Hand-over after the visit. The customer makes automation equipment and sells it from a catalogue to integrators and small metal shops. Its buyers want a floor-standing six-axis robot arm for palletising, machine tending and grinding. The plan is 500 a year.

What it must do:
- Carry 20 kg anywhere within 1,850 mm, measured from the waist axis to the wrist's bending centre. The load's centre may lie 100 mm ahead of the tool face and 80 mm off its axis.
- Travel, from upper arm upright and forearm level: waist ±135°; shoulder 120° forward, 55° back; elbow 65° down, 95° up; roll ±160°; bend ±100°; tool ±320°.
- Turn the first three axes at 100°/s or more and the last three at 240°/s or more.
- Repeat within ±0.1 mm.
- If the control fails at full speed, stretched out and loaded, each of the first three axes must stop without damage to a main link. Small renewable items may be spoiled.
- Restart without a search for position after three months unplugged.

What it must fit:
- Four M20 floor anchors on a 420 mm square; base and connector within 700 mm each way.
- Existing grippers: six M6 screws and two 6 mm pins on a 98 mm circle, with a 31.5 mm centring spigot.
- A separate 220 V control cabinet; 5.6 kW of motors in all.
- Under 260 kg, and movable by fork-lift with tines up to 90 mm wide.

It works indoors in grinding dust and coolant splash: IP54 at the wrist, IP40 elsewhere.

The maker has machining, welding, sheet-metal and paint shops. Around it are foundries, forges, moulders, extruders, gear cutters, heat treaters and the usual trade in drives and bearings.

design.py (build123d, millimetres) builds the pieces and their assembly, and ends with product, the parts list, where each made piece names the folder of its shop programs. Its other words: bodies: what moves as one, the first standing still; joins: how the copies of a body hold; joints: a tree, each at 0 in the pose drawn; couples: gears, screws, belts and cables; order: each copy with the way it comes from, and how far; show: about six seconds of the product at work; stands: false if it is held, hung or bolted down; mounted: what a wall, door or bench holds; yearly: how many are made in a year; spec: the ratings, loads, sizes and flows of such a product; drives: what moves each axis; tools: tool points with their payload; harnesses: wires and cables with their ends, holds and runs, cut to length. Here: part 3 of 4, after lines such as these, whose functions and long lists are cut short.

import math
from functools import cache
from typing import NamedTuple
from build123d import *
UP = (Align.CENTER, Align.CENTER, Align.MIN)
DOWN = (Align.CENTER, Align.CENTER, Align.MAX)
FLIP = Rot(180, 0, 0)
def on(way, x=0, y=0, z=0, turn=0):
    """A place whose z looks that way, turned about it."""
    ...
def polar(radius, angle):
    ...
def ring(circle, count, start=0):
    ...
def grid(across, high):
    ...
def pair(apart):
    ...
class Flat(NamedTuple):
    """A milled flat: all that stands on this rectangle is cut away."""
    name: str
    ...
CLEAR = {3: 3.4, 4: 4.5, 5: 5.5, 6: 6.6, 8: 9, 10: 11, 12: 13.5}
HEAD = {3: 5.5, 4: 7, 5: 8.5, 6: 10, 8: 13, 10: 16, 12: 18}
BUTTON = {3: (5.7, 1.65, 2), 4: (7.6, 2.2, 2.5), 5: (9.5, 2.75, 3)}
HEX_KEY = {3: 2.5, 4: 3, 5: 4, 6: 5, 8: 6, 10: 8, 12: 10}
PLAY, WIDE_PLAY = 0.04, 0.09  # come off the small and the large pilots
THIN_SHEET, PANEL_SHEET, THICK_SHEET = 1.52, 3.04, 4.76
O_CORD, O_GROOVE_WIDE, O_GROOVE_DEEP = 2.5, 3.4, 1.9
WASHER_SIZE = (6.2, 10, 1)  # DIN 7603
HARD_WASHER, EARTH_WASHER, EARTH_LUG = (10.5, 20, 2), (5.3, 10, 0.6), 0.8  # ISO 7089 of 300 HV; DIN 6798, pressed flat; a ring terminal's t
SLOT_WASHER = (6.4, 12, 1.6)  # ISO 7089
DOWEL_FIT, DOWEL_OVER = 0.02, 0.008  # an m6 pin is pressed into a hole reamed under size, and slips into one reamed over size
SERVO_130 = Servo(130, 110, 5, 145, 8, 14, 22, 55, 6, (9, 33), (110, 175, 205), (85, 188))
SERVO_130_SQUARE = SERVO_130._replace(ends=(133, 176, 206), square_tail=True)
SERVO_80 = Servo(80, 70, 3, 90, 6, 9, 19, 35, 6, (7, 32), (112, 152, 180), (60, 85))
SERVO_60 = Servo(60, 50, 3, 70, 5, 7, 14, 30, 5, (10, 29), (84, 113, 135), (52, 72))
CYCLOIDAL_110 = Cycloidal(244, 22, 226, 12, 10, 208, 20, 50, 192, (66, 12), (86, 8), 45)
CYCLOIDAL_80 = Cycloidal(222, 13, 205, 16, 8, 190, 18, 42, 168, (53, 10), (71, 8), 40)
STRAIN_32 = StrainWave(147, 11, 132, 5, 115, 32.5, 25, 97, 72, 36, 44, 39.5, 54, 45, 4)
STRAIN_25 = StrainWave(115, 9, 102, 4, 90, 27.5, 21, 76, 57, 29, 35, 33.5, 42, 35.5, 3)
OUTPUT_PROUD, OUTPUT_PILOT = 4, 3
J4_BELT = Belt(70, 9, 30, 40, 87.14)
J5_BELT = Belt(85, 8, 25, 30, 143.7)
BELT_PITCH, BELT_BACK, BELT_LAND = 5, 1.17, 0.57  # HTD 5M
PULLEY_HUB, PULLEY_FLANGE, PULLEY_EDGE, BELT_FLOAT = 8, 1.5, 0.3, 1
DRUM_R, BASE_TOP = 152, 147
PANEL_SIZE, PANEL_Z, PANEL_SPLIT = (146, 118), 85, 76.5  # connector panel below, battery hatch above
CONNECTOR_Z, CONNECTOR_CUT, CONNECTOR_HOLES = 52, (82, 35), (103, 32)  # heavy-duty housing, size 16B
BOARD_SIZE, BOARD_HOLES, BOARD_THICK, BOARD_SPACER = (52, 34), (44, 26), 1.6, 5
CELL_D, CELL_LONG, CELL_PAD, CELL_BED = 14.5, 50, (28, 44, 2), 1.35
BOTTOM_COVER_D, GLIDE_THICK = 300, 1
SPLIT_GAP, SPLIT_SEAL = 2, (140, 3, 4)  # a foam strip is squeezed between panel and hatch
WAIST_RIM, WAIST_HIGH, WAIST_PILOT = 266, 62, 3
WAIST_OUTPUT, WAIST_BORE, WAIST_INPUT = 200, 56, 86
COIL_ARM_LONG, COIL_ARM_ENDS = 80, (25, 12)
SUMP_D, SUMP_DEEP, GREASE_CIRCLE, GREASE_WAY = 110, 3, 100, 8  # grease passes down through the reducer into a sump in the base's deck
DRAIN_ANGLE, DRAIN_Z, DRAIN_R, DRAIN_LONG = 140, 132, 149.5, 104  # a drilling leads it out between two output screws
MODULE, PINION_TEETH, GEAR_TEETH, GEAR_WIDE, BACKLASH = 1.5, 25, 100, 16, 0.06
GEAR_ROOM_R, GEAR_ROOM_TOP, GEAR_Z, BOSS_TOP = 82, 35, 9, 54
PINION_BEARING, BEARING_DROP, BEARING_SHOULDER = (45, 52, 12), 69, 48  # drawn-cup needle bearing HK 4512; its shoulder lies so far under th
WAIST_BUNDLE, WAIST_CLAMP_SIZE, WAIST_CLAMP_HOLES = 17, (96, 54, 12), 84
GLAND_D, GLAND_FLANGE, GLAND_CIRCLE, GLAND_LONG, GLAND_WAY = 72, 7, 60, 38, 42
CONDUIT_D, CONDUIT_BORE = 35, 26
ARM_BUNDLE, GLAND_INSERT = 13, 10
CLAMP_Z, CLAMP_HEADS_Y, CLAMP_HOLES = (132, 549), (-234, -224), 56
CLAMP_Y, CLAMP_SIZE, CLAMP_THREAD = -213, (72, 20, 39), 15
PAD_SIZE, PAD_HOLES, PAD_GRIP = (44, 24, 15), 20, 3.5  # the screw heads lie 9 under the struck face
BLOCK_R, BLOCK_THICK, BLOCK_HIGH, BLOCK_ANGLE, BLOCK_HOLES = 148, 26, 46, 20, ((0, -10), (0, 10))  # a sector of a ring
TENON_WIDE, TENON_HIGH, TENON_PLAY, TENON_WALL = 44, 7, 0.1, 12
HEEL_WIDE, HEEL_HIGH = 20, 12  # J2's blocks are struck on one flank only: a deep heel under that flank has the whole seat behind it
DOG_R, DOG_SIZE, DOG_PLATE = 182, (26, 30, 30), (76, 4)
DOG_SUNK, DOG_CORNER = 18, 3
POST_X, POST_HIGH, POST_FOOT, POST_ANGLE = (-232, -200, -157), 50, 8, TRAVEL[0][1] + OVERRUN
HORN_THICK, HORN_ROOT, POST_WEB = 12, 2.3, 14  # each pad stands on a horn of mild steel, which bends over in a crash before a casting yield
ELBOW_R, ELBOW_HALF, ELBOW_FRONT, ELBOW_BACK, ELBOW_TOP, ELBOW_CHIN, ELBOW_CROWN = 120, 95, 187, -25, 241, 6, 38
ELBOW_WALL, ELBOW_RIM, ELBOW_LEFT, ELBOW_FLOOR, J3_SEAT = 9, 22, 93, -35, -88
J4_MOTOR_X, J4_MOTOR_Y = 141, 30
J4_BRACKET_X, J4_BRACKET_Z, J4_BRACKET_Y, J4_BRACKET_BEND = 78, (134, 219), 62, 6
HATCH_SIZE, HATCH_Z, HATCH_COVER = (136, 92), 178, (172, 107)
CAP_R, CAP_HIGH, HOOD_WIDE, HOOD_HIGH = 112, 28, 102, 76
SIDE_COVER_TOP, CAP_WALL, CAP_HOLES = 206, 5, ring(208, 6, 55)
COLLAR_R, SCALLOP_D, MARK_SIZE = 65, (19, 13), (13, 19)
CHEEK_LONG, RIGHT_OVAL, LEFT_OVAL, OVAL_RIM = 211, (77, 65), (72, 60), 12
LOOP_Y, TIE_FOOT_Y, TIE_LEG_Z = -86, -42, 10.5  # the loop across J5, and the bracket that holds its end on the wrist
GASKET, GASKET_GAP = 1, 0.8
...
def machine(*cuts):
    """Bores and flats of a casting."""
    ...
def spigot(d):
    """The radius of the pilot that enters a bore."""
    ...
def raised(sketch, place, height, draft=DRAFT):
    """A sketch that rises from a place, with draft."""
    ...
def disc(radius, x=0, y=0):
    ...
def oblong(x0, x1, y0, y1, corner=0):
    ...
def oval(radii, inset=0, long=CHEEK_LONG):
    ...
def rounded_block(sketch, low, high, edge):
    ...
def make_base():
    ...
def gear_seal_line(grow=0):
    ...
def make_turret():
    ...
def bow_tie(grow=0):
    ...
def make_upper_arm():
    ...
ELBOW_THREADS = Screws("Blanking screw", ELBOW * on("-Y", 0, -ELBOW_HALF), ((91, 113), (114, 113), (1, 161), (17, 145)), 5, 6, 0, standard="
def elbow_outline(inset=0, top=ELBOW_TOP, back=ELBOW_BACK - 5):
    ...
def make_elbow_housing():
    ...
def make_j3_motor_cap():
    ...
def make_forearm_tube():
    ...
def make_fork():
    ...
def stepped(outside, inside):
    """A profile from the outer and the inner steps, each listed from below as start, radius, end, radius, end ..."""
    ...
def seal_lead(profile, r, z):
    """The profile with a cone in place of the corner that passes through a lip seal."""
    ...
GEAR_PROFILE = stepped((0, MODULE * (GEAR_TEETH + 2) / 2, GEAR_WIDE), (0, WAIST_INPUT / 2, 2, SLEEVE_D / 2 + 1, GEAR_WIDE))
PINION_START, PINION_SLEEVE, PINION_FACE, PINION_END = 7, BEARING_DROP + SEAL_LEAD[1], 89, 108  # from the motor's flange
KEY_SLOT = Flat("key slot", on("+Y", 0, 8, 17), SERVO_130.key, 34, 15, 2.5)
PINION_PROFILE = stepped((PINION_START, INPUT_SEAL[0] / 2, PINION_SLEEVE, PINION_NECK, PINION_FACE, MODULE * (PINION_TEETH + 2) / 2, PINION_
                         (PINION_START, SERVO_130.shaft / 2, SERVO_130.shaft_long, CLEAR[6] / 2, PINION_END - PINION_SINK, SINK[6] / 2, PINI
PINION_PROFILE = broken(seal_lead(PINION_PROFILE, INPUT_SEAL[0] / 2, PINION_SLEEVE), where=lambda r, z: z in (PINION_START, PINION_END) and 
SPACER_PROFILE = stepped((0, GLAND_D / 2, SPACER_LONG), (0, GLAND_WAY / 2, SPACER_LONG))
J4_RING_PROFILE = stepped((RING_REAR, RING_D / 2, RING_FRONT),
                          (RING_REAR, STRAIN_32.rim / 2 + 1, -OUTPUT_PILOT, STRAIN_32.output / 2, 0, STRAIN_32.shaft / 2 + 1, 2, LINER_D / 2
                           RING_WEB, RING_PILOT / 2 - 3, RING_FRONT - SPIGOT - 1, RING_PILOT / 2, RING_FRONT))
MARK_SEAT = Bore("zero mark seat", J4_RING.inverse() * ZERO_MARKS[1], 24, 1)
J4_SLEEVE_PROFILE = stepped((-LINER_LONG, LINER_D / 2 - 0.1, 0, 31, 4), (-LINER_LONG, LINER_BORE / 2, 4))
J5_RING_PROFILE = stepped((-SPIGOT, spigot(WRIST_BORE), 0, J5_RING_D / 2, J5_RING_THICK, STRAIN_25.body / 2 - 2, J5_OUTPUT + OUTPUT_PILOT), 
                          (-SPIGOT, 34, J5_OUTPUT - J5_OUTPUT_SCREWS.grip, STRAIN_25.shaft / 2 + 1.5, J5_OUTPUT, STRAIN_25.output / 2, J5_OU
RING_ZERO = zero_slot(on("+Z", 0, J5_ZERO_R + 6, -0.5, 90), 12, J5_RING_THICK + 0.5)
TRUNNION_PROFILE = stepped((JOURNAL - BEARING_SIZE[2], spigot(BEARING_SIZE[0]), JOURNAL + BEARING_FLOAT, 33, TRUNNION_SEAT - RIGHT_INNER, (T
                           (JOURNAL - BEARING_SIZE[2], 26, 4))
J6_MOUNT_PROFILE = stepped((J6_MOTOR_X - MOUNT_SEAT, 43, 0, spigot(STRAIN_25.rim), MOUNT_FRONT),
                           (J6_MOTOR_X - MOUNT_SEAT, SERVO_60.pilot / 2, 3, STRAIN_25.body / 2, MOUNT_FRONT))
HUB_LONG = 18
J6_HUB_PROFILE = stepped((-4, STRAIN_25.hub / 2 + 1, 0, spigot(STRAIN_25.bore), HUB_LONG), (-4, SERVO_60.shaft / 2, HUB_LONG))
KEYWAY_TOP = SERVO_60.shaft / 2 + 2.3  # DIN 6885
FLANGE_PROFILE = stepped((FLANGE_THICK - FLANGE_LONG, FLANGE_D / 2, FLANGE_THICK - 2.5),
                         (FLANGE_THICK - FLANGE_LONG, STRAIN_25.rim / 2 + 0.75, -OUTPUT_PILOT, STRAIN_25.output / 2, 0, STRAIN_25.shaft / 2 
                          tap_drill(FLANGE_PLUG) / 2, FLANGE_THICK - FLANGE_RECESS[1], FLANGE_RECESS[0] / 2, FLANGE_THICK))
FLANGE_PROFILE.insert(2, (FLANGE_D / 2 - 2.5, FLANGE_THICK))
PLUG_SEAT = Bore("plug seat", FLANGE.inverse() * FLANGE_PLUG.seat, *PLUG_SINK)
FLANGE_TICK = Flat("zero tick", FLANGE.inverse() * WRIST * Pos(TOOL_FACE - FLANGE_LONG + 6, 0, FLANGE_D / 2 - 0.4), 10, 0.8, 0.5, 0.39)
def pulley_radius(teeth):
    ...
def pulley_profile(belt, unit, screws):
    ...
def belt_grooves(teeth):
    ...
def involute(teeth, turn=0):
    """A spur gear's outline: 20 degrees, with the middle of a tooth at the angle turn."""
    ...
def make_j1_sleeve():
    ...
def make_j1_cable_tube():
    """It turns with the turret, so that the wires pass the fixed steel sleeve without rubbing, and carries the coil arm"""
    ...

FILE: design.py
def make_centre_gear():
    with BuildPart() as gear:
        add(turned(GEAR_PROFILE, 0))
        extrude(involute(GEAR_TEETH), GEAR_WIDE, dir=(0, 0, 1), mode=Mode.INTERSECT)
        clear(J1_GEAR, GEAR_SCREWS)
    return gear.part


def make_j1_pinion():
    with BuildPart() as pinion:
        add(turned(PINION_PROFILE, 0))
        with BuildSketch(Plane.XY.offset(PINION_FACE)):
            Circle(INPUT_SEAL[0] / 2)
            add(involute(PINION_TEETH), mode=Mode.SUBTRACT)
        extrude(amount=PINION_END - PINION_FACE, mode=Mode.SUBTRACT)
        machine(KEY_SLOT)
    return pinion.part


def make_gland_spacer():
    with BuildPart() as spacer:
        add(turned(SPACER_PROFILE))
        tap(SPACER, SPACER_SCREWS, GLAND_SCREWS[0])
    return spacer.part


def make_j4_ring():
    with BuildPart() as adapter:
        add(turned(J4_RING_PROFILE))
        clear(J4_RING, J4_OUTPUT_SCREWS)
        machine(MARK_SEAT)
        tap(J4_RING, TUBE_SCREWS, LINER_SCREWS, MARK_SCREWS[1])
        ream(J4_RING, TUBE_DOWEL[0])
    return adapter.part


def make_j4_sleeve():
    with BuildPart() as sleeve:
        add(turned(J4_SLEEVE_PROFILE))
        clear(J4_LINER, LINER_SCREWS)
    return sleeve.part


def driven_pulley(belt, unit, screws):
    with BuildPart() as pulley:
        add(turned(pulley_profile(belt, unit, screws), PULLEY_EDGE))
        add(raised(belt_grooves(belt.driven), Pos(0, 0, 1), screws.grip, 0), mode=Mode.SUBTRACT)
        with Locations(*screws.points):
            Hole(CLEAR[screws.d] / 2)
    return pulley.part


def make_j4_pulley():
    return driven_pulley(J4_BELT, STRAIN_32, J4_PULLEY_SCREWS)


def make_j5_pulley():
    return driven_pulley(J5_BELT, STRAIN_25, J5_PULLEY_SCREWS)


def make_j5_ring():
    with BuildPart() as adapter:
        add(turned(J5_RING_PROFILE))
        clear(J5_RING, J5_OUTPUT_SCREWS, J5_RING_SCREWS)
        machine(RING_ZERO)
    return adapter.part


def make_trunnion():
    with BuildPart() as trunnion:
        add(turned(TRUNNION_PROFILE))
        clear(TRUNNION, TRUNNION_SCREWS)
    return trunnion.part


def make_j6_mount():
    with BuildPart() as mount:
        add(turned(J6_MOUNT_PROFILE))
        clear(J6_MOUNT, J6_CASE_SCREWS)
        tap(J6_MOUNT, J6_MOTOR_SCREWS)
    return mount.part


def make_j6_hub():
    with BuildPart() as hub:
        add(turned(J6_HUB_PROFILE))
        Box(KEYWAY_TOP, SERVO_60.key, 2 * HUB_LONG, align=(Align.MIN, Align.CENTER, Align.CENTER), mode=Mode.SUBTRACT)
        clear(J6_HUB, J6_HUB_SCREWS)
    return hub.part


def make_tool_flange():
    with BuildPart() as flange:
        add(turned(FLANGE_PROFILE))
        clear(FLANGE, FLANGE_SCREWS)
        tap(FLANGE, TOOL_THREADS, FLANGE_PLUG)
        machine(PLUG_SEAT, FLANGE_TICK)
        ream(FLANGE, TOOL_DOWELS)
    return flange.part


# Hard stops

def post_outline(back, front):
    """Its flanks face the dog at both ends of the waist's travel."""
    sin, cos = polar(1, POST_ANGLE)[::-1]
    half = [((POST_X[1] + x) * sin + POST_FLANK) / cos for x in (0, front)]
    foot = [(back, half[0]), (back, -half[0])] if back else []
    return [*foot, (0, -half[0]), (front, -half[1]), (front, half[1]), (0, half[0])]


HORN_GAP_R, HORN_GAP = 172, (78, 40)  # the room that a horn bends into
HORN_CUTS = tuple(Flat("gap behind the horn", STOP_POST.inverse() * Rot(0, 0, side * POST_ANGLE) * Pos(HORN_GAP_R, side * (POST_FLANK + HORN_THICK + HORN_GAP[1] / 2), BASE_TOP + POST_WEB),
                       *HORN_GAP, POST_HIGH - POST_WEB, root=HORN_ROOT) for side in (1, -1))


def make_stop_post():
    back, front = POST_X[0] - POST_X[1], POST_X[2] - POST_X[1]
    with BuildPart() as post:
        for start, high in ((back, POST_FOOT), (0, POST_HIGH)):
            with BuildSketch():
                Polygon(*post_outline(start, front), align=None)
            extrude(amount=high)
        machine(*HORN_CUTS)
        clear(STOP_POST, POST_SCREWS)
        tap(STOP_POST, *PAD_SCREWS[:2])
        ream(STOP_POST, POST_DOWELS[1])
    return post.part


def dog_outline():
    """Its corners clear those of the milled pocket."""
    x, y = DOG_SIZE[0] / 2, DOG_PLATE[0] / 2
    half = [(x - DOG_CORNER, -y), (x, DOG_CORNER - y), (x, y - DOG_CORNER), (x - DOG_CORNER, y)]
    return half + [(-x, -y) for x, y in half]


def make_stop_dog():
    with BuildPart() as dog:
        with BuildSketch():
            Polygon(*dog_outline(), align=None)
        extrude(amount=DOG_SUNK + DOG_PLATE[1])
        Box(*DOG_SIZE[:2], DOG_SUNK + DOG_SIZE[2], align=UP)
        clear(STOP_DOG, DOG_SCREWS)
    return dog.part


def tenon_step(y, side, high):
    return Flat("side of the tenon", on("-Z", 0, y + side * 16, high), BLOCK_THICK + 24, 32, high)


BLOCK_FEET = (*(place * Pos(0, 0, -HEEL_HIGH) for place in BLOCKS[:2]), *(screws.seat for screws in BLOCK_SCREWS[2:]))
TENON_STEPS = tuple(tenon_step(side * TENON_WIDE / 2, side, TENON_HIGH + 0.5) for side in (-1, 1))
HEEL_STEPS = (tenon_step(0, -1, HEEL_HIGH), tenon_step(HEEL_WIDE, 1, HEEL_HIGH))  # both shoulders lie in one plane, and both screws pull within them
FLANK_THREADS = (PAD_SCREWS[4], PAD_SCREWS[5]._replace(seat=BLOCKS[2] * BLOCKS[3].inverse() * PADS[5]))  # either flank takes the pad


def block_outline():
    slope = math.tan(math.radians(BLOCK_ANGLE / 2))
    return [(x, math.copysign((BLOCK_R + x) * slope, y)) for x, y in grid(BLOCK_THICK, 1)]


def tenoned_block(frame, tenon_high, steps, screws, pad_screws):
    with BuildPart() as block:
        with BuildSketch():
            Polygon(*block_outline(), align=None)
        extrude(amount=tenon_high + BLOCK_HIGH)
        machine(*steps)
        clear(frame, *screws)
        tap(frame, *pad_screws)
    return block.part


def make_j2_stop_block():
    return tenoned_block(BLOCK_FEET[0], HEEL_HIGH, HEEL_STEPS, (BLOCK_SCREWS[0], HEEL_SCREWS[0]), PAD_SCREWS[2:3])


def make_stop_block():
    return tenoned_block(BLOCK_FEET[2], TENON_HIGH, TENON_STEPS, BLOCK_SCREWS[2:3], FLANK_THREADS)


PAD_WELLS = PAD_SCREWS[0]._replace(sink=PAD_SIZE[2] - PAD_GRIP)


def make_stop_pad():
    """Solid polyurethane of 95 Shore A."""
    with BuildPart() as pad:
        Box(*PAD_SIZE, align=UP)
        clear(PADS[0], PAD_WELLS)
    return pad.part


# Sheet pieces

def holes_for(frame, screws, d):
    """Holes in a flat outline, under a set of screws."""
    with Locations(*[(spot.position.X, spot.position.Y) for spot in spots(screws, frame)]):
        Circle(d / 2, mode=Mode.SUBTRACT)


def plate(outline, thick):
    with BuildPart() as sheet:
        extrude(outline, thick, dir=(0, 0, 1))
    return sheet.part


def pierced(outline, frame, screws):
    with BuildSketch() as flat:
        add(outline)
        holes_for(frame, screws, CLEAR[screws.d])
    return flat.sketch


def make_bottom_cover():
    return plate(pierced(disc(BOTTOM_COVER_D / 2), BOTTOM_COVER, BOTTOM_SCREWS), THICK_SHEET)


def make_glide_sheet():
    """The waist's cable coil slides on it, and its rim shuts the joint of the bottom cover"""
    return plate(pierced(disc(BOTTOM_COVER_D / 2), GLIDE_SHEET, BOTTOM_SCREWS), GLIDE_THICK)


def coil_arm_flat():
    return pierced(oval(COIL_ARM_ENDS, long=COIL_ARM_LONG), COIL_ARM, COIL_ARM_SCREWS)


def make_coil_arm():
    """It leads the inner end of the waist's coil round with the turret, so that the coil winds and unwinds without twist"""
    with BuildPart() as arm:
        add(plate(coil_arm_flat(), THICK_SHEET))
        tap(COIL_ARM, CLIP_SCREWS[4])
    return arm.part


def cluster_plate(k, *sets):
    """It spreads the preload of six screws over the casting."""
    with BuildSketch() as flat:
        RectangleRounded(*(size - 1 for size in CLUSTER_SEATS[k]), CLUSTER_CORNER - 0.5)
        for screws in sets:
            holes_for(CLUSTER_PLATES[k][0], screws, CLEAR[screws.d])
    return plate(flat.sketch, PANEL_SHEET)


def make_j2_screw_plate():
    return cluster_plate(0, J2_INNER_SCREWS, J2_OUTER_SCREWS)


def make_j3_screw_plate():
    return cluster_plate(1, J3_INNER_SCREWS, J3_OUTER_SCREWS)


def panel_flat():
    wide, high = PANEL_SIZE
    with BuildSketch() as flat:
        add(oblong(-wide / 2, wide / 2, -high / 2, PANEL_SPLIT - PANEL_Z - SPLIT_GAP / 2, 3))
        with Locations((0, CONNECTOR_Z - PANEL_Z)):
            RectangleRounded(*CONNECTOR_CUT, 2, mode=Mode.SUBTRACT)
        holes_for(PANEL, PANEL_SCREWS, CLEAR[PANEL_SCREWS.d])
    return flat.sketch


def make_connector_panel():
    with BuildPart() as panel:
        add(plate(panel_flat(), THICK_SHEET))
        tap(PANEL, CONNECTOR_SCREWS)
    return panel.part


def battery_hatch_flat():
    wide, high = PANEL_SIZE
    return pierced(oblong(-wide / 2, wide / 2, PANEL_SPLIT - PANEL_Z + SPLIT_GAP / 2, high / 2, 3), PANEL, BATTERY_HATCH_SCREWS)


def make_battery_hatch():
    """It carries cells and board, and comes out on its lead while the connector stays."""
    with BuildPart() as hatch:
        add(plate(battery_hatch_flat(), THICK_SHEET))
        tap(PANEL, BOARD_SCREWS, BATTERY_SCREWS)
    return hatch.part


def make_elbow_rear_cover():
    with BuildSketch() as outline:
        Rectangle(*HATCH_COVER)
        fillet(outline.vertices().group_by(Axis.Y)[-1], 28)
        fillet(outline.vertices().group_by(Axis.Y)[0], 5)
    return plate(pierced(outline.sketch, HATCH, HATCH_SCREWS), THIN_SHEET)


def side_cover_flat():
    with BuildSketch() as flat:
        add(elbow_outline(5, SIDE_COVER_TOP, ELBOW_BACK - 3).mirror(Plane.XZ))
        RectangleRounded(HOOD_WIDE - 2 * CAP_WALL, HOOD_WIDE - 2 * CAP_WALL, 11, mode=Mode.SUBTRACT)
        for screws in (SIDE_SCREWS, CAP_SCREWS[0]):
            holes_for(SIDE_COVER, screws, CLEAR[screws.d])
    return flat.sketch


def make_elbow_side_cover():
    with BuildPart() as cover:
        add(plate(side_cover_flat(), THICK_SHEET))
        tap(SIDE_COVER, CAP_SCREWS[1])
    return cover.part


def make_arm_bracket():
    return plate(pierced(bow_tie(), BRACKETS[0], BRACKET_SCREWS[0]), PANEL_SHEET)


MARK_TICK = (0.4, 0.3)  # width and depth


def mark_flat():
    return pierced(oblong(-MARK_SIZE[0] / 2, MARK_SIZE[0] / 2, -MARK_SIZE[1] / 2, MARK_SIZE[1] / 2, 1.5), ZERO_MARKS[0], MARK_SCREWS[0])


def make_zero_mark():
    with BuildPart() as mark:
        add(plate(mark_flat(), THIN_SHEET))
        with Locations((0, 0, THIN_SHEET)):
            Box(MARK_SIZE[0] / 2, *MARK_TICK, align=(Align.MIN, Align.CENTER, Align.MAX), mode=Mode.SUBTRACT)
    return mark.part


def gasket(radii, frame, screws):
    with BuildSketch() as rim:
        add(oval(radii, 0.5))
        add(oval(radii, OVAL_RIM), mode=Mode.SUBTRACT)
    return plate(pierced(rim.sketch, frame, screws), GASKET)


def make_right_gasket():
    return gasket(RIGHT_OVAL, RIGHT_COVER, RIGHT_COVER_SCREWS)


def make_left_gasket():
    return gasket(LEFT_OVAL, LEFT_COVER, LEFT_COVER_SCREWS)


BELT_TRAVEL, MOTOR_HOLE, J5_PLATE_SIZE = 5, SERVO_60.pilot + 0.3, (68, 96)


def j5_plate_flat():
    with BuildSketch() as flat:
        RectangleRounded(*J5_PLATE_SIZE, 6)
        Circle(MOTOR_HOLE / 2, mode=Mode.SUBTRACT)
        with Locations(*J5_PLATE_SCREWS.points):
            SlotCenterToCenter(BELT_TRAVEL, CLEAR[J5_PLATE_SCREWS.d], mode=Mode.SUBTRACT)
    return flat.sketch


def make_j5_motor_plate():
    with BuildPart() as mount:
        add(plate(j5_plate_flat(), THICK_SHEET))
        tap(J5_PLATE, J5_MOTOR_SCREWS)
    return mount.part


J4_BRACKET_SIZE = (J4_MOTOR_X + THICK_SHEET - J4_BRACKET_X, J4_BRACKET_Y - ELBOW_FLOOR, J4_BRACKET_Z[1] - J4_BRACKET_Z[0])
GUIDE_WIDE = round(GUIDE_DOWELS.d) + PLAY

GUIDE_SLOT = Flat("guide slot", J4_BRACKET.inverse() * GUIDE_DOWELS.seat * Pos(0, 0, THICK_SHEET + 0.5) * FLIP, GUIDE_APART + BELT_TRAVEL + GUIDE_WIDE, GUIDE_WIDE, THICK_SHEET + 0.5, 2.5)


def make_j4_bracket():
    long, high, wide = J4_BRACKET_SIZE
    with BuildPart() as bracket:
        with BuildSketch() as angle:
            Polygon((0, 0), (0, high), (-THICK_SHEET, high), (-THICK_SHEET, THICK_SHEET), (-long, THICK_SHEET), (-long, 0), align=None)
            fillet(angle.vertices().sort_by_distance((-THICK_SHEET, THICK_SHEET, 0))[0], J4_BRACKET_BEND)
            fillet(angle.vertices().sort_by_distance((0, 0, 0))[0], J4_BRACKET_BEND + THICK_SHEET)
        extrude(amount=wide)
        with BuildSketch(*[Plane(spot) for spot in spots(J4_BRACKET_SCREWS, J4_BRACKET)]):
            SlotCenterToCenter(BELT_TRAVEL, CLEAR[J4_BRACKET_SCREWS.d], rotation=90)
        extrude(amount=THICK_SHEET, mode=Mode.SUBTRACT)
        with Locations(J4_BRACKET.inverse() * J4_MOTOR):
            Cylinder(MOTOR_HOLE / 2, THICK_SHEET, align=UP, mode=Mode.SUBTRACT)
        machine(GUIDE_SLOT)
        tap(J4_BRACKET, J4_MOTOR_SCREWS)
    return bracket.part


TIE_FOOT, TIE_LEG, TIE_BEND, TIE_SLOT = (25, 24.5), (12, 49), 1.5, (6, 3)
TIE_SLOT_HIGH = TIE_FOOT_Y - LOOP_Y - 5


def tie_foot():
    return oblong(-TIE_FOOT[0] / 2, TIE_FOOT[0] / 2, TIE_FOOT[1] / 2, TIE_FOOT[1], 3)


def make_tie_bracket():
    """Its leg reaches through the trunnion; the J6 wires are tied to the bridge at its tip, and turn with the wrist from there on."""
    t, high = THIN_SHEET, TIE_LEG[1]
    with BuildPart() as bracket:
        with BuildSketch(Plane.YZ) as angle:
            Polygon((0, 0), (TIE_FOOT[1], 0), (TIE_FOOT[1], t), (t, t), (t, high), (0, high), align=None)
            fillet(angle.vertices().sort_by_distance((t, t, 0))[0], TIE_BEND)
            fillet(angle.vertices().sort_by_distance((0, 0, 0))[0], TIE_BEND + t)
        extrude(amount=TIE_LEG[0] / 2, both=True)
        add(plate(tie_foot(), t))
        with Locations((0, 0, TIE_SLOT_HIGH)):
            Box(TIE_SLOT[0], 2 * t, TIE_SLOT[1], mode=Mode.SUBTRACT)
        clear(TIE_BRACKET, TIE_SCREWS)
    return bracket.part


SADDLE_THICK, SADDLE_WIDE, SADDLE_LONG, SADDLE_BEND, SADDLE_INNER = 0.91, 30, 52, 1, CELL_D + 0.3
SADDLE_HIGH = CELL_BED + CELL_D
TAB_INNER, TAB_LONG, TAB_WIDE = CELL_LONG / 2 + 0.6, 9, 8


def bent_strip(corners, bends):
    """Half of a bent section, mirrored; each bend is named by its inner and outer corner."""
    with BuildSketch() as half:
        Polygon(*corners, align=None)
        for inner, outer in bends:
            for corner, radius in ((inner, SADDLE_BEND), (outer, SADDLE_BEND + SADDLE_THICK)):
                fillet(half.vertices().sort_by_distance((*corners[corner], 0))[0], radius)
        mirror(about=Plane.YZ)
    return half.sketch


def make_battery_clamp():
    """A saddle that presses both cells into their foam pad, with a tab beyond each end of them."""
    t, top = SADDLE_THICK, SADDLE_HIGH + SADDLE_THICK
    side, foot, end, tip = SADDLE_INNER, SADDLE_LONG / 2, TAB_INNER, top - TAB_LONG
    saddle = bent_strip(((0, SADDLE_HIGH), (side, SADDLE_HIGH), (side, 0), (foot, 0), (foot, t), (side + t, t), (side + t, top), (0, top)), ((1, 6), (5, 2)))
    tabs = bent_strip(((0, SADDLE_HIGH), (end, SADDLE_HIGH), (end, tip), (end + t, tip), (end + t, top), (0, top)), ((1, 4),))
    with BuildPart() as clamp:
        extrude(saddle.moved(on("-Y")), SADDLE_WIDE / 2, both=True)
        extrude(tabs.moved(on("+X")), TAB_WIDE / 2, both=True)
        clear(BATTERY_CLAMP, BATTERY_SCREWS)
    return clamp.part


def make_battery_board():
    with BuildPart() as board:
        with BuildSketch():
            Rectangle(*BOARD_SIZE)
            holes_for(BOARD, BOARD_SCREWS, 3.2)
        extrude(amount=BOARD_THICK)
    return board.part


# Bought units

SOCKET_HIGH, TAIL_BOX = 8, (36, 12)


def servo_section(servo, round_to):
    """Square, with the corners cut back so that the flange's screws can be reached."""
    with BuildSketch() as section:
        Rectangle(servo.frame, servo.frame)
        Circle(round_to * servo.frame, mode=Mode.INTERSECT)
        with PolarLocations(servo.circle / 2 + 0.14 * servo.frame, 4, 45):
            RectangleRounded(0.33 * servo.frame + 2, 0.33 * servo.frame + 2, HEAD[servo.screw] / 2, rotation=45, mode=Mode.SUBTRACT)
    return section.sketch


def make_servo_stator(servo):
    half, (power, signal) = servo.frame / 2, servo.sockets
    with BuildPart() as stator:
        with BuildSketch():
            Rectangle(servo.frame, servo.frame)
            Circle(0.66 * servo.frame, mode=Mode.INTERSECT)
            with Locations(*ring(servo.circle, 4, 45)):
                Circle(CLEAR[servo.screw] / 2, mode=Mode.SUBTRACT)
        extrude(amount=-servo.flange)
        extrude(servo_section(servo, 0.66), servo.ends[0], dir=(0, 0, -1))
        add(turned(stepped((-1, spigot(servo.pilot), servo.pilot_high), (-1, 0, servo.pilot_high))))
        if signal < servo.ends[0]:  # one terminal box for both plugs
            with Locations(on("-Y", 0, -half, -(power + signal) / 2)):
                Box(20, signal - power + 16, SOCKET_HIGH, align=UP)
        elif not servo.tail_sockets:
            with Locations(on("-Y", 0, -half, -power)):
                Box(30, 30, SOCKET_HIGH, align=UP)
        with Locations((0, 0, -servo.flange - 4)):
            Cylinder(0.25 * servo.frame + 0.5, servo.ends[0] - servo.flange - 14, align=DOWN, mode=Mode.SUBTRACT)
        Hole(servo.shaft / 2 + 0.05)
    return stator.part


def make_servo_rotor(servo):
    first, last = servo.key_span
    with BuildPart() as rotor:
        add(turned(stepped((10 - servo.ends[2], servo.shaft / 2 - 0.01, 11 - servo.ends[0], 0.25 * servo.frame, -servo.flange - 5, servo.shaft / 2 - 0.01, servo.shaft_long),
                           (10 - servo.ends[2], 0, servo.shaft_long))))
        with BuildSketch(Plane(on("+Y", 0, 0, (first + last) / 2))):
            SlotOverall(last - first, servo.key - 0.02, rotation=90)
        extrude(amount=servo.shaft / 2 + 0.4 * servo.key)
        if servo.frame > 60:
            with Locations((0, 0, servo.shaft_long)):
                Hole(3, 18)
    return rotor.part


def make_servo_brake(servo):
    with BuildPart() as brake:
        add(raised(servo_section(servo, 0.6 if servo.square_tail else 0.53), Pos(0, 0, -servo.ends[1]), servo.ends[1] - servo.ends[0], 0))
        chamfer(brake.faces().sort_by(Axis.Z)[-1].edges(), 0.012 * servo.frame)
        Hole(servo.shaft / 2 + 0.05, servo.ends[2])
    return brake.part


def make_servo_encoder(servo):
    long, r = servo.ends[2] - servo.ends[1], 0.49 * servo.frame
    with BuildPart() as encoder:
        with Locations(on("-Z", 0, 0, -servo.ends[1])):
            if servo.square_tail:
                add(raised(servo_section(servo, 0.6), Location(), long, 0))
            else:
                add(rounded_block(disc(r), 0, long - 2, long / 4))
                with Locations((0, 0, long - 3)), GridLocations(1, r / 5, 1, 7):  # cooling ribs
                    Box(r, r / 12, 3, align=UP)
            Cylinder(servo.shaft / 2 + 0.05, long - 9, align=UP, mode=Mode.SUBTRACT)
        if servo.tail_sockets:
            add(raised(oblong(-TAIL_BOX[0] / 2, TAIL_BOX[0] / 2, -servo.frame / 2 - TAIL_BOX[1], -r / 2, 2), Pos(0, 0, -servo.sockets[1]), servo.sockets[1] - servo.ends[1], 0))
        elif servo.sockets[1] > servo.ends[0]:
            with Locations(on("-Y", 0, 10 - r, -servo.sockets[1])):
                Box(20, 20, servo.frame / 2 - r + 10 + SOCKET_HIGH, align=UP)
    return encoder.part


def grease_ways():
    """The reducer is open to grease from end to end, round its three crankshafts"""
    with Locations(*ring(GREASE_CIRCLE, 3, DRAIN_ANGLE + 60)):
        Hole(GREASE_WAY / 2)


def make_waist_case():
    with BuildPart() as case:
        add(turned(stepped((WAIST_PILOT + 1, spigot(WAIST_RIM), WAIST_HIGH), (WAIST_PILOT + 1, WAIST_OUTPUT / 2 + 0.1, WAIST_HIGH - 8, WAIST_INPUT / 2 + 0.1, WAIST_HIGH))))
        grease_ways()
        tap(J1_UNIT, J1_CASE_SCREWS)
    return case.part


def make_waist_output():
    with BuildPart() as output:
        add(turned(stepped((0, spigot(WAIST_OUTPUT), WAIST_HIGH - 8.1), (0, WAIST_BORE / 2, 30, WAIST_INPUT / 2 + 0.1, WAIST_HIGH - 8.1))))
        grease_ways()
        tap(J1_UNIT, J1_OUTPUT_SCREWS)
    return output.part


def make_waist_input():
    top = WAIST_HIGH - WAIST_PILOT + GEAR_Z + 2
    with BuildPart() as shaft:
        add(turned(stepped((30.1, spigot(WAIST_INPUT), top), (30.1, WAIST_BORE / 2, top))))
        tap(J1_UNIT, GEAR_SCREWS)
    return shaft.part


def make_cycloidal_case(unit):
    with BuildPart() as case:
        add(turned(stepped((-unit.depth, spigot(unit.body), 0, unit.rim / 2, unit.flange, unit.body / 2, unit.face - 7),
                           (-unit.depth, unit.output / 2 - 10, 5 - unit.depth, unit.output / 2 + 0.1, unit.face - 7))))
        with Locations(*ring(unit.circle, unit.count)):
            Hole(CLEAR[unit.screw] / 2)
    return case.part


def make_cycloidal_output(unit, place, *sets):
    with BuildPart() as output:
        add(turned(stepped((5.1 - unit.depth, spigot(unit.output), unit.face), (5.1 - unit.depth, 12.1, unit.face - 14, 20, unit.face))))
        tap(place, *sets)
    return output.part


def make_input_gear(unit, servo, screw):
    """The sun pinion on the motor's shaft; its teeth lie inside the reducer."""
    start, end = servo.pilot_high + 2, servo.shaft_long + screw.grip - WASHER_SIZE[2]
    profile = stepped((start, unit.sleeve / 2, servo.shaft_long + 4, 12, end), (start, servo.shaft / 2, servo.shaft_long, CLEAR[screw.d] / 2, end))
    with BuildPart() as gear:
        add(turned(seal_lead(profile, *profile[1])))
        Box(servo.key, servo.shaft / 2 + 2.8, servo.shaft_long, align=(Align.CENTER, Align.MIN, Align.MIN), mode=Mode.SUBTRACT)
    return gear.part


def make_wave_housing(unit):
    top = unit.face - OUTPUT_PROUD
    with BuildPart() as housing:
        add(turned(stepped((-unit.depth, spigot(unit.body), 0, unit.rim / 2, unit.flange, spigot(unit.body), top), (-unit.depth, unit.shaft / 2 + 0.1, 2, unit.output / 2 + 0.1, top))))
        with Locations(*ring(unit.circle, 12)):
            Hole(CLEAR[unit.screw] / 2)
    return housing.part


def make_wave_output(unit):
    with BuildPart() as output:
        add(turned(stepped((2.1, spigot(unit.output), unit.face), (2.1, unit.shaft / 2 + 0.1, unit.face))))
        with Locations(*[(x, y, unit.face) for x, y in ring(unit.output_circle, 12)]):
            Hole(unit.screw / 2, 8)
    return output.part


def make_wave_input(unit):
    with BuildPart() as shaft:
        add(turned(stepped((-unit.end, spigot(unit.hub), -unit.depth - 0.2, unit.shaft / 2, unit.face + 1), (-unit.end, unit.bore / 2, unit.face + 1))))
        with Locations(*[(x, y, -unit.end) for x, y in ring(unit.hub_circle, 6)]):
            Cylinder(unit.hub_screw / 2, 6.5, align=UP, mode=Mode.SUBTRACT)
    return shaft.part


def make_motor_pulley(belt):
    r, teeth, face = pulley_radius(belt.driver), PULLEY_HUB + PULLEY_FLANGE, belt.width + 2 * BELT_FLOAT
    top = teeth + face + PULLEY_FLANGE
    with BuildPart() as pulley:
        add(turned(stepped((0, 14, PULLEY_HUB, r + 2.5, teeth, r, teeth + face, r + 2.5, top), (0, SERVO_60.shaft / 2, top)), 0))
        add(raised(belt_grooves(belt.driver), Pos(0, 0, teeth), face, 0), mode=Mode.SUBTRACT)
        Box(SERVO_60.key, KEYWAY_TOP, top, align=(Align.CENTER, Align.MIN, Align.MIN), mode=Mode.SUBTRACT)
        with Locations(on("+X", 0, 0, PULLEY_HUB / 2)):
            Cylinder(2, 15, align=UP, mode=Mode.SUBTRACT)
    return pulley.part


def make_set_screw(d=4, length=6):
    with BuildPart() as screw:
        add(turned([(0, -length), (d / 2, -length), (d / 2, 0), (0, 0)]))
        with BuildSketch():
            RegularPolygon(d / 4, 6, major_radius=False)
        extrude(amount=-max(2.5, 0.4 * d), mode=Mode.SUBTRACT)
    return screw.part


def make_belt(belt):
    """Round the motor's pulley at the origin and the driven one along x; the teeth in mesh are left out"""
    small, large = (teeth * BELT_PITCH / math.tau for teeth in (belt.driver, belt.driven))
    lean = math.degrees(math.asin((large - small) / belt.centres))
    with BuildPart() as loop:
        with BuildSketch():
            for out, mode in ((BELT_BACK, Mode.ADD), (-BELT_LAND, Mode.SUBTRACT)):
                (x1, y1), (x2, y2) = polar(small + out, 90 + lean), polar(large + out, 90 + lean)
                with BuildLine():
                    ThreePointArc((x1, y1), (-small - out, 0), (x1, -y1))
                    Line((x1, -y1), (belt.centres + x2, -y2))
                    ThreePointArc((belt.centres + x2, -y2), (belt.centres + large + out, 0), (belt.centres + x2, y2))
                    Line((belt.centres + x2, y2), (x1, y1))
                make_face(mode=mode)
            for side in (1, -1):
                with Locations(*[Rot(0, 0, side * lean) * Pos(s, side * (small - 1)) for s in range(15, int(belt.centres) - 12, BELT_PITCH)]):
                    Circle(1.5)
        extrude(amount=belt.width / 2, both=True)
    return loop.part


def make_bearing_ring(outer):
    bore, rim, wide = BEARING_SIZE
    low, high = (rim / 2 - 4.4, rim / 2) if outer else (bore / 2, bore / 2 + 4.55)
    return turned(stepped((0, high, wide), (0, low, wide)), 0.3)


CUP_WALL, CUP_PRESS, NEEDLE_D, NEEDLES = 1, 0.05, 2.5, 46  # the cup takes its size from the seat


def make_needle_cup():
    bore, rim, wide = PINION_BEARING
    lip = bore / 2 + 0.5
    return turned(stepped((0, (rim + CUP_PRESS) / 2, wide), (0, lip, CUP_WALL, rim / 2 - CUP_WALL, wide - CUP_WALL, lip, wide)))


def make_needle_cage():
    """The needles run on the pinion's hardened and ground sleeve, in the gear room's grease."""
    bore, _, wide = PINION_BEARING
    middle, room = (bore + NEEDLE_D) / 2, wide - 2 * CUP_WALL
    with BuildPart() as cage:
        with Locations((0, 0, wide / 2)):
            Cylinder(middle + 0.6, room - 0.2)
            Cylinder(middle - 0.5, room, mode=Mode.SUBTRACT)
            with PolarLocations(middle, NEEDLES):
                Cylinder(NEEDLE_D / 2 - 0.01, room - 1.6)
    return cage.part


def make_shaft_seal(size):
    r, rim, wide = size[0] / 2, (size[1] + SEAL_PRESS) / 2, size[2]
    return turned([(r + 1.5, 0), (rim, 0), (rim, wide), (rim - 2, wide), (rim - 2, 2), (r + 3, 2), (r + 3, wide - 0.5), (r + 1.5, wide - 0.5), (r, wide - 2)], 0.4)


def make_o_ring(seal):
    with BuildPart() as cord:
        Torus((seal[1] + O_CORD) / 2, O_CORD / 2)
    return cord.part


def make_gear_o_ring():
    """A round O-ring, as it lies in the turret's egg-shaped groove."""
    with BuildPart() as cord:
        path = gear_seal_line().wire()
        with BuildSketch(Plane(path @ 0, z_dir=path % 0)):
            Circle(O_CORD / 2)
        sweep(path=path)
    return cord.part


def make_washer(size):
    bore, rim, thick = size
    return turned(stepped((0, rim / 2, thick), (0, bore / 2, thick)), 0)


def make_dowel(holes, proud=None):
    long = holes.depth + (proud or holes.depth)
    return turned(stepped((0, (round(holes.d) + DOWEL_OVER) / 2, long), (0, 0, long)))


def make_panel_seal():
    with BuildPart() as strip:
        Box(*SPLIT_SEAL, align=UP)
    return strip.part


def make_waist_clamp():
    """It grips the cables on the turret and roofs the sleeve's mouth."""
    with BuildPart() as clamp:
        with BuildSketch():
            RectangleRounded(*WAIST_CLAMP_SIZE[:2], 20)
            Circle(WAIST_BUNDLE / 2, mode=Mode.SUBTRACT)
        extrude(amount=WAIST_CLAMP_SIZE[2])
        clear(WAIST_CLAMP, WAIST_CLAMP_SCREWS)
    return clamp.part


def make_gland():
    with BuildPart() as gland:
        add(turned(stepped((0, GLAND_D / 2, GLAND_FLANGE, 25.5, GLAND_FLANGE + 4, 21, GLAND_LONG - 10, 22, GLAND_LONG),
                           (0, ARM_BUNDLE / 2, GLAND_INSERT, CONDUIT_D / 2, GLAND_LONG)), 1))
        clear(GLANDS[0], GLAND_SCREWS[0]._replace(sink=GLAND_FLANGE))
    return gland.part


def make_conduit_clamp():
    with BuildPart() as clamp:
        Box(*CLAMP_SIZE, align=UP)
        with Locations(on("+Y", 0, 0, CLAMP_SIZE[2] / 2)):
            Cylinder(CONDUIT_D / 2, CLAMP_SIZE[1], mode=Mode.SUBTRACT)
        with Locations(*pair(CLAMP_HOLES)):
            Hole(CLAMP_SCREWS[0].d / 2)
            Cylinder(CLEAR[CLAMP_SCREWS[0].d] / 2, CLAMP_SIZE[2] - CLAMP_THREAD, align=UP, mode=Mode.SUBTRACT)
    return clamp.part


CLIP_WALL = 2


def make_cable_clip(clip):
    bundle, wide, screw = clip
    with BuildPart() as band:
        with Locations(on("+Y", 0, 0, bundle / 2 + CLIP_WALL)):
            Cylinder(bundle / 2 + CLIP_WALL, wide)
            Cylinder(bundle / 2, wide, mode=Mode.SUBTRACT)
        with Locations((2, 0)):
            Box(clip_reach(clip) + wide / 2 - 2, wide, CLIP_WALL, align=(Align.MIN, Align.CENTER, Align.MIN))
        with Locations((clip_reach(clip), 0)):
            Hole(CLEAR[screw] / 2)
    return band.part


CONNECTOR_BACK, MODULE_WIDE, CONNECTOR_MODULES = 16, 14.6, ((2, 4), (3, 4), (3, 4), (4, 9))  # of the inserts


def make_base_connector():
    with BuildPart() as connector:
        with BuildSketch():
            RectangleRounded(113, 43, 4)
        extrude(amount=CONNECTOR_SCREWS.grip)
        with BuildSketch():
            RectangleRounded(93, 43, 4)
        extrude(amount=29)
        with Locations((0, 0, 20)):
            Box(84, 35, 9, align=UP, mode=Mode.SUBTRACT)
            for k, (columns, rows) in enumerate(CONNECTOR_MODULES):
                with Locations(((k - 1.5) * MODULE_WIDE, 0)), GridLocations(12 / columns, 28 / rows, columns, rows):
                    Hole(3.6 / columns, 6)
        Box(CONNECTOR_CUT[0] - 2, CONNECTOR_CUT[1] - 1, CONNECTOR_BACK, align=DOWN)
        with Locations((0, 0, 14)), GridLocations(66, 46, 2, 2):  # locking levers
            Box(22, 3, 24, align=UP)
        clear(CONNECTOR, CONNECTOR_SCREWS)
    return connector.part


def make_cell():
    return turned(stepped((0, CELL_D / 2, CELL_LONG), (0, 0, CELL_LONG)))


def make_cell_pad():
    with BuildPart() as foam:
        Box(*CELL_PAD, align=UP)
    return foam.part


def make_board_spacer():
    return turned(stepped((0, 3, BOARD_SPACER), (0, 1.6, BOARD_SPACER)), 0)


@cache
def make_screw(screws):
    standard, d, length = screws.standard, screws.d, screws.length
    wide, high, key = {"ISO4762": (HEAD[d], d, HEX_KEY[d]), "ISO7380": BUTTON.get(d), "DIN908": (14, 3, 5)}[standard]
    crown = [(wide / 2, 0.15 * high), (0.42 * wide, 0.55 * high), (0.22 * wide, high)] if standard == "ISO7380" else [(wide / 2, 0.9 * high), (0.45 * wide, high)]
    with BuildPart() as screw:
        add(turned([(0, -length), (0.4 * d, -length), (d / 2, 0.1 * d - length), (d / 2, 0), (wide / 2, 0), *crown, (0, high)], 0))
        with BuildSketch(Plane.XY.offset(high)):
            RegularPolygon(key / 2, 6, major_radius=False)
        extrude(amount=-0.55 * high, mode=Mode.SUBTRACT)
    return screw.part


def heads(screws):
    return spots(screws, up=screws.grip)


def pins(dowels):
    return spots(dowels[0], up=-dowels[0].depth)


def in_groove(seal):
    return seal[0] * Pos(0, 0, -O_GROOVE_DEEP / 2)


def belt_plane(belt):
    return Pos(0, 0, PULLEY_HUB + PULLEY_FLANGE + BELT_FLOAT + belt.width / 2)


J4_DRIVER, J5_DRIVER = J4_MOTOR * Pos(0, 0, 5.5), J5_MOTOR * Pos(0, 0, 9.5)
J4_BELT_AT = J4_DRIVER * belt_plane(J4_BELT) * Rot(0, 0, 180 + math.degrees(math.acos(J4_MOTOR_Y / J4_BELT.centres)))
J5_BELT_AT = J5_DRIVER * belt_plane(J5_BELT) * Rot(0, 0, 90)
SET_SCREW = on("+X", SERVO_60.shaft / 2 + 5.99, 0, PULLEY_HUB / 2)
CELLS = tuple(BATTERY_CLAMP * on("-Y", side * CELL_D / 2, CELL_LONG / 2, CELL_BED + CELL_D / 2) for side in (-1, 1))
SEAL_WASHERS = tuple(spots(screws, up=screws.grip - WASHER_SIZE[2])[0] for screws in (PINION_SCREW, J2_GEAR_SCREW, J3_GEAR_SCREW))
GASKET_AT = Pos(0, 0, -(GASKET + GASKET_GAP) / 2)
EARTH_POINTS = tuple(spot for screws in EARTH_SCREWS for spot in spots(screws))


if __name__ == "__main__":
    assembly = Compound(children=[
        BASE * make_base(),  # Base-1
        BOTTOM_COVER * make_bottom_cover(),  # Bottom cover-1
        GLIDE_SHEET * make_glide_sheet(),  # Glide sheet-1
        PANEL_SEAL * make_panel_seal(),  # Panel seal-1
        PANEL * make_connector_panel(),  # Connector panel-1
        CONNECTOR * make_base_connector(),  # Base connector-1
        PANEL * make_battery_hatch(),  # Battery hatch-1
        BATTERY_CLAMP * make_cell_pad(),  # Cell pad-1
        BOARD * make_battery_board(),  # Battery board-1
        *[place * make_board_spacer() for place in spots(BOARD_SCREWS)],  # Board spacer
        *[place * make_cell() for place in CELLS],  # Cell
        BATTERY_CLAMP * make_battery_clamp(),  # Battery clamp-1
        BASE_CLIP_AT * make_cable_clip(BASE_CLIP),  # Base clip-1
        STOP_POST * make_stop_post(),  # Stop post-1
        *[place * make_dowel(POST_DOWELS[0]) for place in pins(POST_DOWELS)],  # Post dowel
        *[place * make_stop_pad() for place in PADS],  # Stop pad
        J1_SLEEVE * make_j1_sleeve(),  # J1 sleeve-1
        CABLE_TUBE * make_j1_cable_tube(),  # J1 cable tube-1
        COIL_CLIP_AT * make_cable_clip(BASE_CLIP),  # Coil clip-1
        COIL_ARM * make_coil_arm(),  # Coil arm-1
        *[place * make_screw(COIL_ARM_SCREWS) for place in heads(COIL_ARM_SCREWS)],  # Coil arm screw
        *[place * make_screw(CLIP_SCREWS[4]) for place in heads(CLIP_SCREWS[4])],  # Coil clip screw
        *[place * make_screw(BOTTOM_SCREWS) for place in heads(BOTTOM_SCREWS)],  # Bottom cover screw
        *[place * make_screw(PANEL_SCREWS) for place in heads(PANEL_SCREWS)],  # Panel screw
        *[place * make_screw(BATTERY_HATCH_SCREWS) for place in heads(BATTERY_HATCH_SCREWS)],  # Battery hatch screw
        *[place * make_screw(CONNECTOR_SCREWS) for place in heads(CONNECTOR_SCREWS)],  # Connector screw
        *[place * make_screw(BOARD_SCREWS) for place in heads(BOARD_SCREWS)],  # Board screw
        *[place * make_screw(BATTERY_SCREWS) for place in heads(BATTERY_SCREWS)],  # Battery clamp screw
        *[place * make_screw(EARTH_SCREWS[0]) for place in heads(EARTH_SCREWS[0])],  # Earth screw
        *[place * make_screw(EARTH_SCREWS[1]) for place in heads(EARTH_SCREWS[1])],  # Elbow earth screw
        *[place * make_washer(EARTH_WASHER) for place in EARTH_POINTS],  # Earth washer
        *[place * make_screw(CLIP_SCREWS[0]) for place in heads(CLIP_SCREWS[0])],  # Base clip screw
        *[place * make_screw(POST_SCREWS) for place in heads(POST_SCREWS)],  # Stop post screw
        *[place * make_screw(PAD_SCREWS[0]) for place in heads(PAD_SCREWS[0])],  # Left pad screw
        *[place * make_screw(PAD_SCREWS[1]) for place in heads(PAD_SCREWS[1])],  # Right pad screw
        *[place * make_screw(PAD_SCREWS[2]) for place in heads(PAD_SCREWS[2])],  # Front pad screw
        *[place * make_screw(PAD_SCREWS[3]) for place in heads(PAD_SCREWS[3])],  # Top pad screw
        *[place * make_screw(PAD_SCREWS[4]) for place in heads(PAD_SCREWS[4])],  # Elbow pad screw
        *[place * make_screw(PAD_SCREWS[5]) for place in heads(PAD_SCREWS[5])],  # Rear pad screw
        *[place * make_screw(PAD_SCREWS[6]) for place in heads(PAD_SCREWS[6])],  # Lug pad screw

        J1_UNIT * make_waist_case(),  # J1 reducer case-1
        J1_UNIT * make_waist_output(),  # J1 reducer output-1
        J1_UNIT * make_waist_input(),  # J1 reducer input-1
        J1_GEAR * make_centre_gear(),  # Centre gear-1
        J1_MOTOR * make_j1_pinion(),  # J1 pinion-1
        PINION_BEARING_AT * make_needle_cup(),  # Pinion bearing cup-1
        PINION_BEARING_AT * make_needle_cage(),  # Pinion bearing needles-1
        J1_MOTOR * make_servo_stator(SERVO_130_SQUARE),  # J1 motor stator-1
        J1_MOTOR * make_servo_rotor(SERVO_130_SQUARE),  # J1 motor rotor-1
        J1_MOTOR * make_servo_brake(SERVO_130_SQUARE),  # J1 motor brake-1
        J1_MOTOR * make_servo_encoder(SERVO_130_SQUARE),  # J1 motor encoder-1
        TURRET * make_turret(),  # Turret-1
        STOP_DOG * make_stop_dog(),  # Stop dog-1
        *[place * make_j2_stop_block() for place in BLOCK_FEET[:2]],  # J2 stop block
        *[place * make_stop_block() for place in BLOCK_FEET[2:]],  # Stop block
        SLEEVE_SEAL_AT * make_shaft_seal(SLEEVE_SEAL),  # Sleeve seal-1
        *[place * make_shaft_seal(INPUT_SEAL) for place in INPUT_SEALS_AT],  # Input seal
        in_groove(WAIST_O_RING) * make_gear_o_ring(),  # J1 O-ring-1
        *[place * make_o_ring(MOTOR_O_RINGS[0]) for place in map(in_groove, MOTOR_O_RINGS)],  # Motor O-ring
        in_groove(OUTPUT_O_RINGS[0]) * make_o_ring(OUTPUT_O_RINGS[0]),  # Sump O-ring-1
        *[place * make_o_ring(OUTPUT_O_RINGS[1]) for place in map(in_groove, OUTPUT_O_RINGS[1:])],  # Output O-ring
        DRAIN_PLUG.seat * make_set_screw(DRAIN_PLUG.d, DRAIN_PLUG.length),  # J1 drain plug-1
        *[place * make_washer(WASHER_SIZE) for place in SEAL_WASHERS],  # Seal washer
        *[place * make_washer(HARD_WASHER) for place in (TURRET * bore.seat for bore in WASHER_SEATS)],  # J1 case washer
        WAIST_CLAMP * make_waist_clamp(),  # Waist clamp-1
        *[place * make_screw(WAIST_CLAMP_SCREWS) for place in heads(WAIST_CLAMP_SCREWS)],  # Waist clamp screw
        TURRET_CLIP_AT * make_cable_clip(MOTOR_CLIP),  # Turret clip-1

        SPACER * make_gland_spacer(),  # Gland spacer-1
        *[place * make_gland() for place in GLANDS],  # Conduit gland
        *[place * make_screw(J1_OUTPUT_SCREWS) for place in heads(J1_OUTPUT_SCREWS)],  # J1 output screw
        *[place * make_screw(J1_CASE_SCREWS) for place in heads(J1_CASE_SCREWS)],  # J1 case screw
        *[place * make_screw(GEAR_SCREWS) for place in heads(GEAR_SCREWS)],  # Centre gear screw
        *[place * make_screw(PINION_SCREW) for place in heads(PINION_SCREW)],  # J1 pinion screw
        *[place * make_screw(J1_MOTOR_SCREWS) for place in heads(J1_MOTOR_SCREWS)],  # J1 motor screw
        *[place * make_screw(DOG_SCREWS) for place in heads(DOG_SCREWS)],  # Stop dog screw
        *[place * make_screw(BLOCK_SCREWS[0]) for place in heads(BLOCK_SCREWS[0])],  # Front block screw
        *[place * make_screw(BLOCK_SCREWS[1]) for place in heads(BLOCK_SCREWS[1])],  # Top block screw
        *[place * make_screw(HEEL_SCREWS[0]) for place in heads(HEEL_SCREWS[0])],  # Front heel screw
        *[place * make_screw(HEEL_SCREWS[1]) for place in heads(HEEL_SCREWS[1])],  # Top heel screw
        *[place * make_screw(BLOCK_SCREWS[2]) for place in heads(BLOCK_SCREWS[2])],  # Elbow block screw
        *[place * make_screw(BLOCK_SCREWS[3]) for place in heads(BLOCK_SCREWS[3])],  # Rear block screw
        *[place * make_screw(WAIST_PLUGS) for place in heads(WAIST_PLUGS)],  # J1 grease plug
        *[place * make_screw(CLIP_SCREWS[1]) for place in heads(CLIP_SCREWS[1])],  # Turret clip screw
        *[place * make_screw(SPACER_SCREWS) for place in heads(SPACER_SCREWS)],  # Spacer screw
        *[place * make_screw(GLAND_SCREWS[0]) for place in heads(GLAND_SCREWS[0])],  # Lower gland screw
        *[place * make_screw(GLAND_SCREWS[1]) for place in heads(GLAND_SCREWS[1])],  # Upper gland screw

        J2_UNIT * make_cycloidal_case(CYCLOIDAL_110),  # J2 reducer case-1
        J2_UNIT * make_cycloidal_output(CYCLOIDAL_110, J2_UNIT, J2_INNER_SCREWS, J2_OUTER_SCREWS),  # J2 reducer output-1
        J2_MOTOR * make_input_gear(CYCLOIDAL_110, SERVO_130, J2_GEAR_SCREW),  # J2 reducer input-1
        J2_MOTOR * make_servo_stator(SERVO_130),  # J2 motor stator-1
        J2_MOTOR * make_servo_rotor(SERVO_130),  # J2 motor rotor-1
        J2_MOTOR * make_servo_brake(SERVO_130),  # J2 motor brake-1
        J2_MOTOR * make_servo_encoder(SERVO_130),  # J2 motor encoder-1
        in_groove(SHOULDER_O_RING) * make_o_ring(SHOULDER_O_RING),  # J2 O-ring-1
        ARM * make_upper_arm(),  # Upper arm-1
        *[place * make_j2_screw_plate() for place in CLUSTER_PLATES[0]],  # J2 screw plate
        *[place * make_j3_screw_plate() for place in CLUSTER_PLATES[1]],  # J3 screw plate
        *[place * make_arm_bracket() for place in BRACKETS],  # Arm bracket
        *[place * make_conduit_clamp() for place in CLAMPS],  # Conduit clamp
        *[place * make_screw(J2_CASE_SCREWS) for place in heads(J2_CASE_SCREWS)],  # J2 case screw
        *[place * make_screw(J2_GEAR_SCREW) for place in heads(J2_GEAR_SCREW)],  # J2 input screw
        *[place * make_screw(J2_MOTOR_SCREWS) for place in heads(J2_MOTOR_SCREWS)],  # J2 motor screw
        *[place * make_screw(J2_INNER_SCREWS) for place in heads(J2_INNER_SCREWS)],  # J2 inner screw
        *[place * make_screw(J2_OUTER_SCREWS) for place in heads(J2_OUTER_SCREWS)],  # J2 outer screw
        *[place * make_screw(CHEEK_PLUG) for place in heads(CHEEK_PLUG)],  # J2 filler plug
        *[place * make_screw(ARM_PLUGS[0]) for place in heads(ARM_PLUGS[0])],  # J2 grease plug
        *[place * make_screw(BRACKET_SCREWS[0]) for place in heads(BRACKET_SCREWS[0])],  # Lower bracket screw
        *[place * make_screw(BRACKET_SCREWS[1]) for place in heads(BRACKET_SCREWS[1])],  # Upper bracket screw
        *[place * make_screw(CLAMP_SCREWS[0]) for place in heads(CLAMP_SCREWS[0])],  # Lower clamp screw
        *[place * make_screw(CLAMP_SCREWS[1]) for place in heads(CLAMP_SCREWS[1])],  # Upper clamp screw

        J3_UNIT * make_cycloidal_case(CYCLOIDAL_80),  # J3 reducer case-1
        J3_UNIT * make_cycloidal_output(CYCLOIDAL_80, J3_UNIT, J3_INNER_SCREWS, J3_OUTER_SCREWS),  # J3 reducer output-1
        J3_MOTOR * make_input_gear(CYCLOIDAL_80, SERVO_80, J3_GEAR_SCREW),  # J3 reducer input-1
        J3_MOTOR * make_servo_stator(SERVO_80),  # J3 motor stator-1
        J3_MOTOR * make_servo_rotor(SERVO_80),  # J3 motor rotor-1
        J3_MOTOR * make_servo_brake(SERVO_80),  # J3 motor brake-1
        J3_MOTOR * make_servo_encoder(SERVO_80),  # J3 motor encoder-1
        in_groove(ELBOW_O_RING) * make_o_ring(ELBOW_O_RING),  # J3 O-ring-1
        ELBOW_SEAL_AT * make_shaft_seal(ELBOW_SEAL),  # J3 seal-1
        ELBOW * make_elbow_housing(),  # Elbow housing-1
        SIDE_COVER * make_elbow_side_cover(),  # Elbow side cover-1
        MOTOR_CAP * make_j3_motor_cap(),  # J3 motor cap-1
        HATCH * make_elbow_rear_cover(),  # Elbow rear cover-1
        ELBOW_CLIP_AT * make_cable_clip(WRIST_CLIP),  # Elbow clip-1
        *[place * make_screw(J3_CASE_SCREWS) for place in heads(J3_CASE_SCREWS)],  # J3 case screw
        *[place * make_screw(J3_GEAR_SCREW) for place in heads(J3_GEAR_SCREW)],  # J3 input screw
        *[place * make_screw(J3_MOTOR_SCREWS) for place in heads(J3_MOTOR_SCREWS)],  # J3 motor screw
        *[place * make_screw(J3_INNER_SCREWS) for place in heads(J3_INNER_SCREWS)],  # J3 inner screw
        *[place * make_screw(J3_OUTER_SCREWS) for place in heads(J3_OUTER_SCREWS)],  # J3 outer screw
        *[place * make_screw(ELBOW_PLUG) for place in heads(ELBOW_PLUG)],  # J3 filler plug
        *[place * make_screw(ARM_PLUGS[1]) for place in heads(ARM_PLUGS[1])],  # J3 grease plug
        *[place * make_screw(SIDE_SCREWS) for place in heads(SIDE_SCREWS)],  # Side cover screw
        *[place * make_screw(CAP_SCREWS[0]) for place in heads(CAP_SCREWS[0])],  # Long cap screw
        *[place * make_screw(CAP_SCREWS[1]) for place in heads(CAP_SCREWS[1])],  # Short cap screw
        *[place * make_screw(HATCH_SCREWS) for place in heads(HATCH_SCREWS)],  # Rear cover screw
        *[place * make_screw(CLIP_SCREWS[2]) for place in heads(CLIP_SCREWS[2])],  # Elbow clip screw

        *[place * make_set_screw(ELBOW_THREADS.d, ELBOW_THREADS.length) for place in heads(ELBOW_THREADS)],  # Blanking screw
        J4_UNIT * make_wave_housing(STRAIN_32),  # J4 reducer case-1
        J4_UNIT * make_wave_output(STRAIN_32),  # J4 reducer output-1
        J4_UNIT * make_wave_input(STRAIN_32),  # J4 reducer input-1
        J4_MOTOR * make_servo_stator(SERVO_60),  # J4 motor stator-1
        J4_MOTOR * make_servo_rotor(SERVO_60),  # J4 motor rotor-1
        J4_MOTOR * make_servo_brake(SERVO_60),  # J4 motor brake-1
        J4_MOTOR * make_servo_encoder(SERVO_60),  # J4 motor encoder-1
        J4_BRACKET * make_j4_bracket(),  # J4 bracket-1
        *[place * make_dowel(GUIDE_DOWELS, GUIDE_PROUD) for place in pins([GUIDE_DOWELS])],  # Guide dowel
        *[place * make_washer(SLOT_WASHER) for place in spots(J4_BRACKET_SCREWS, up=THICK_SHEET)],  # J4 bracket washer
        J4_DRIVER * make_motor_pulley(J4_BELT),  # J4 motor pulley-1
        *[place * make_set_screw() for place in (J4_DRIVER * SET_SCREW, J5_DRIVER * SET_SCREW)],  # Pulley set screw
        J4_BELT_AT * make_belt(J4_BELT),  # J4 belt-1
        *[place * make_zero_mark() for place in ZERO_MARKS],  # Zero mark
        *[place * make_screw(MARK_SCREWS[0]) for place in heads(MARK_SCREWS[0])],  # Elbow mark screw
        *[place * make_screw(MARK_SCREWS[1]) for place in heads(MARK_SCREWS[1])],  # Ring mark screw
        J4_PULLEY * make_j4_pulley(),  # J4 pulley-1
        J4_RING * make_j4_ring(),  # J4 ring-1
        J4_LINER * make_j4_sleeve(),  # J4 sleeve-1
        TUBE * make_forearm_tube(),  # Forearm tube-1
        WRIST * make_fork(),  # Fork-1
        *[place * make_dowel(TUBE_DOWEL[0]) for place in pins(TUBE_DOWEL) + pins(FORK_DOWEL)],  # Forearm dowel
        FORK_CLIP_AT * make_cable_clip(LOOP_CLIP),  # Fork clip-1
        *[place * make_screw(CLIP_SCREWS[3]) for place in heads(CLIP_SCREWS[3])],  # Fork clip screw
        *[place * make_screw(J4_CASE_SCREWS) for place in heads(J4_CASE_SCREWS)],  # J4 case screw
        *[place * make_screw(J4_OUTPUT_SCREWS) for place in heads(J4_OUTPUT_SCREWS)],  # J4 output screw
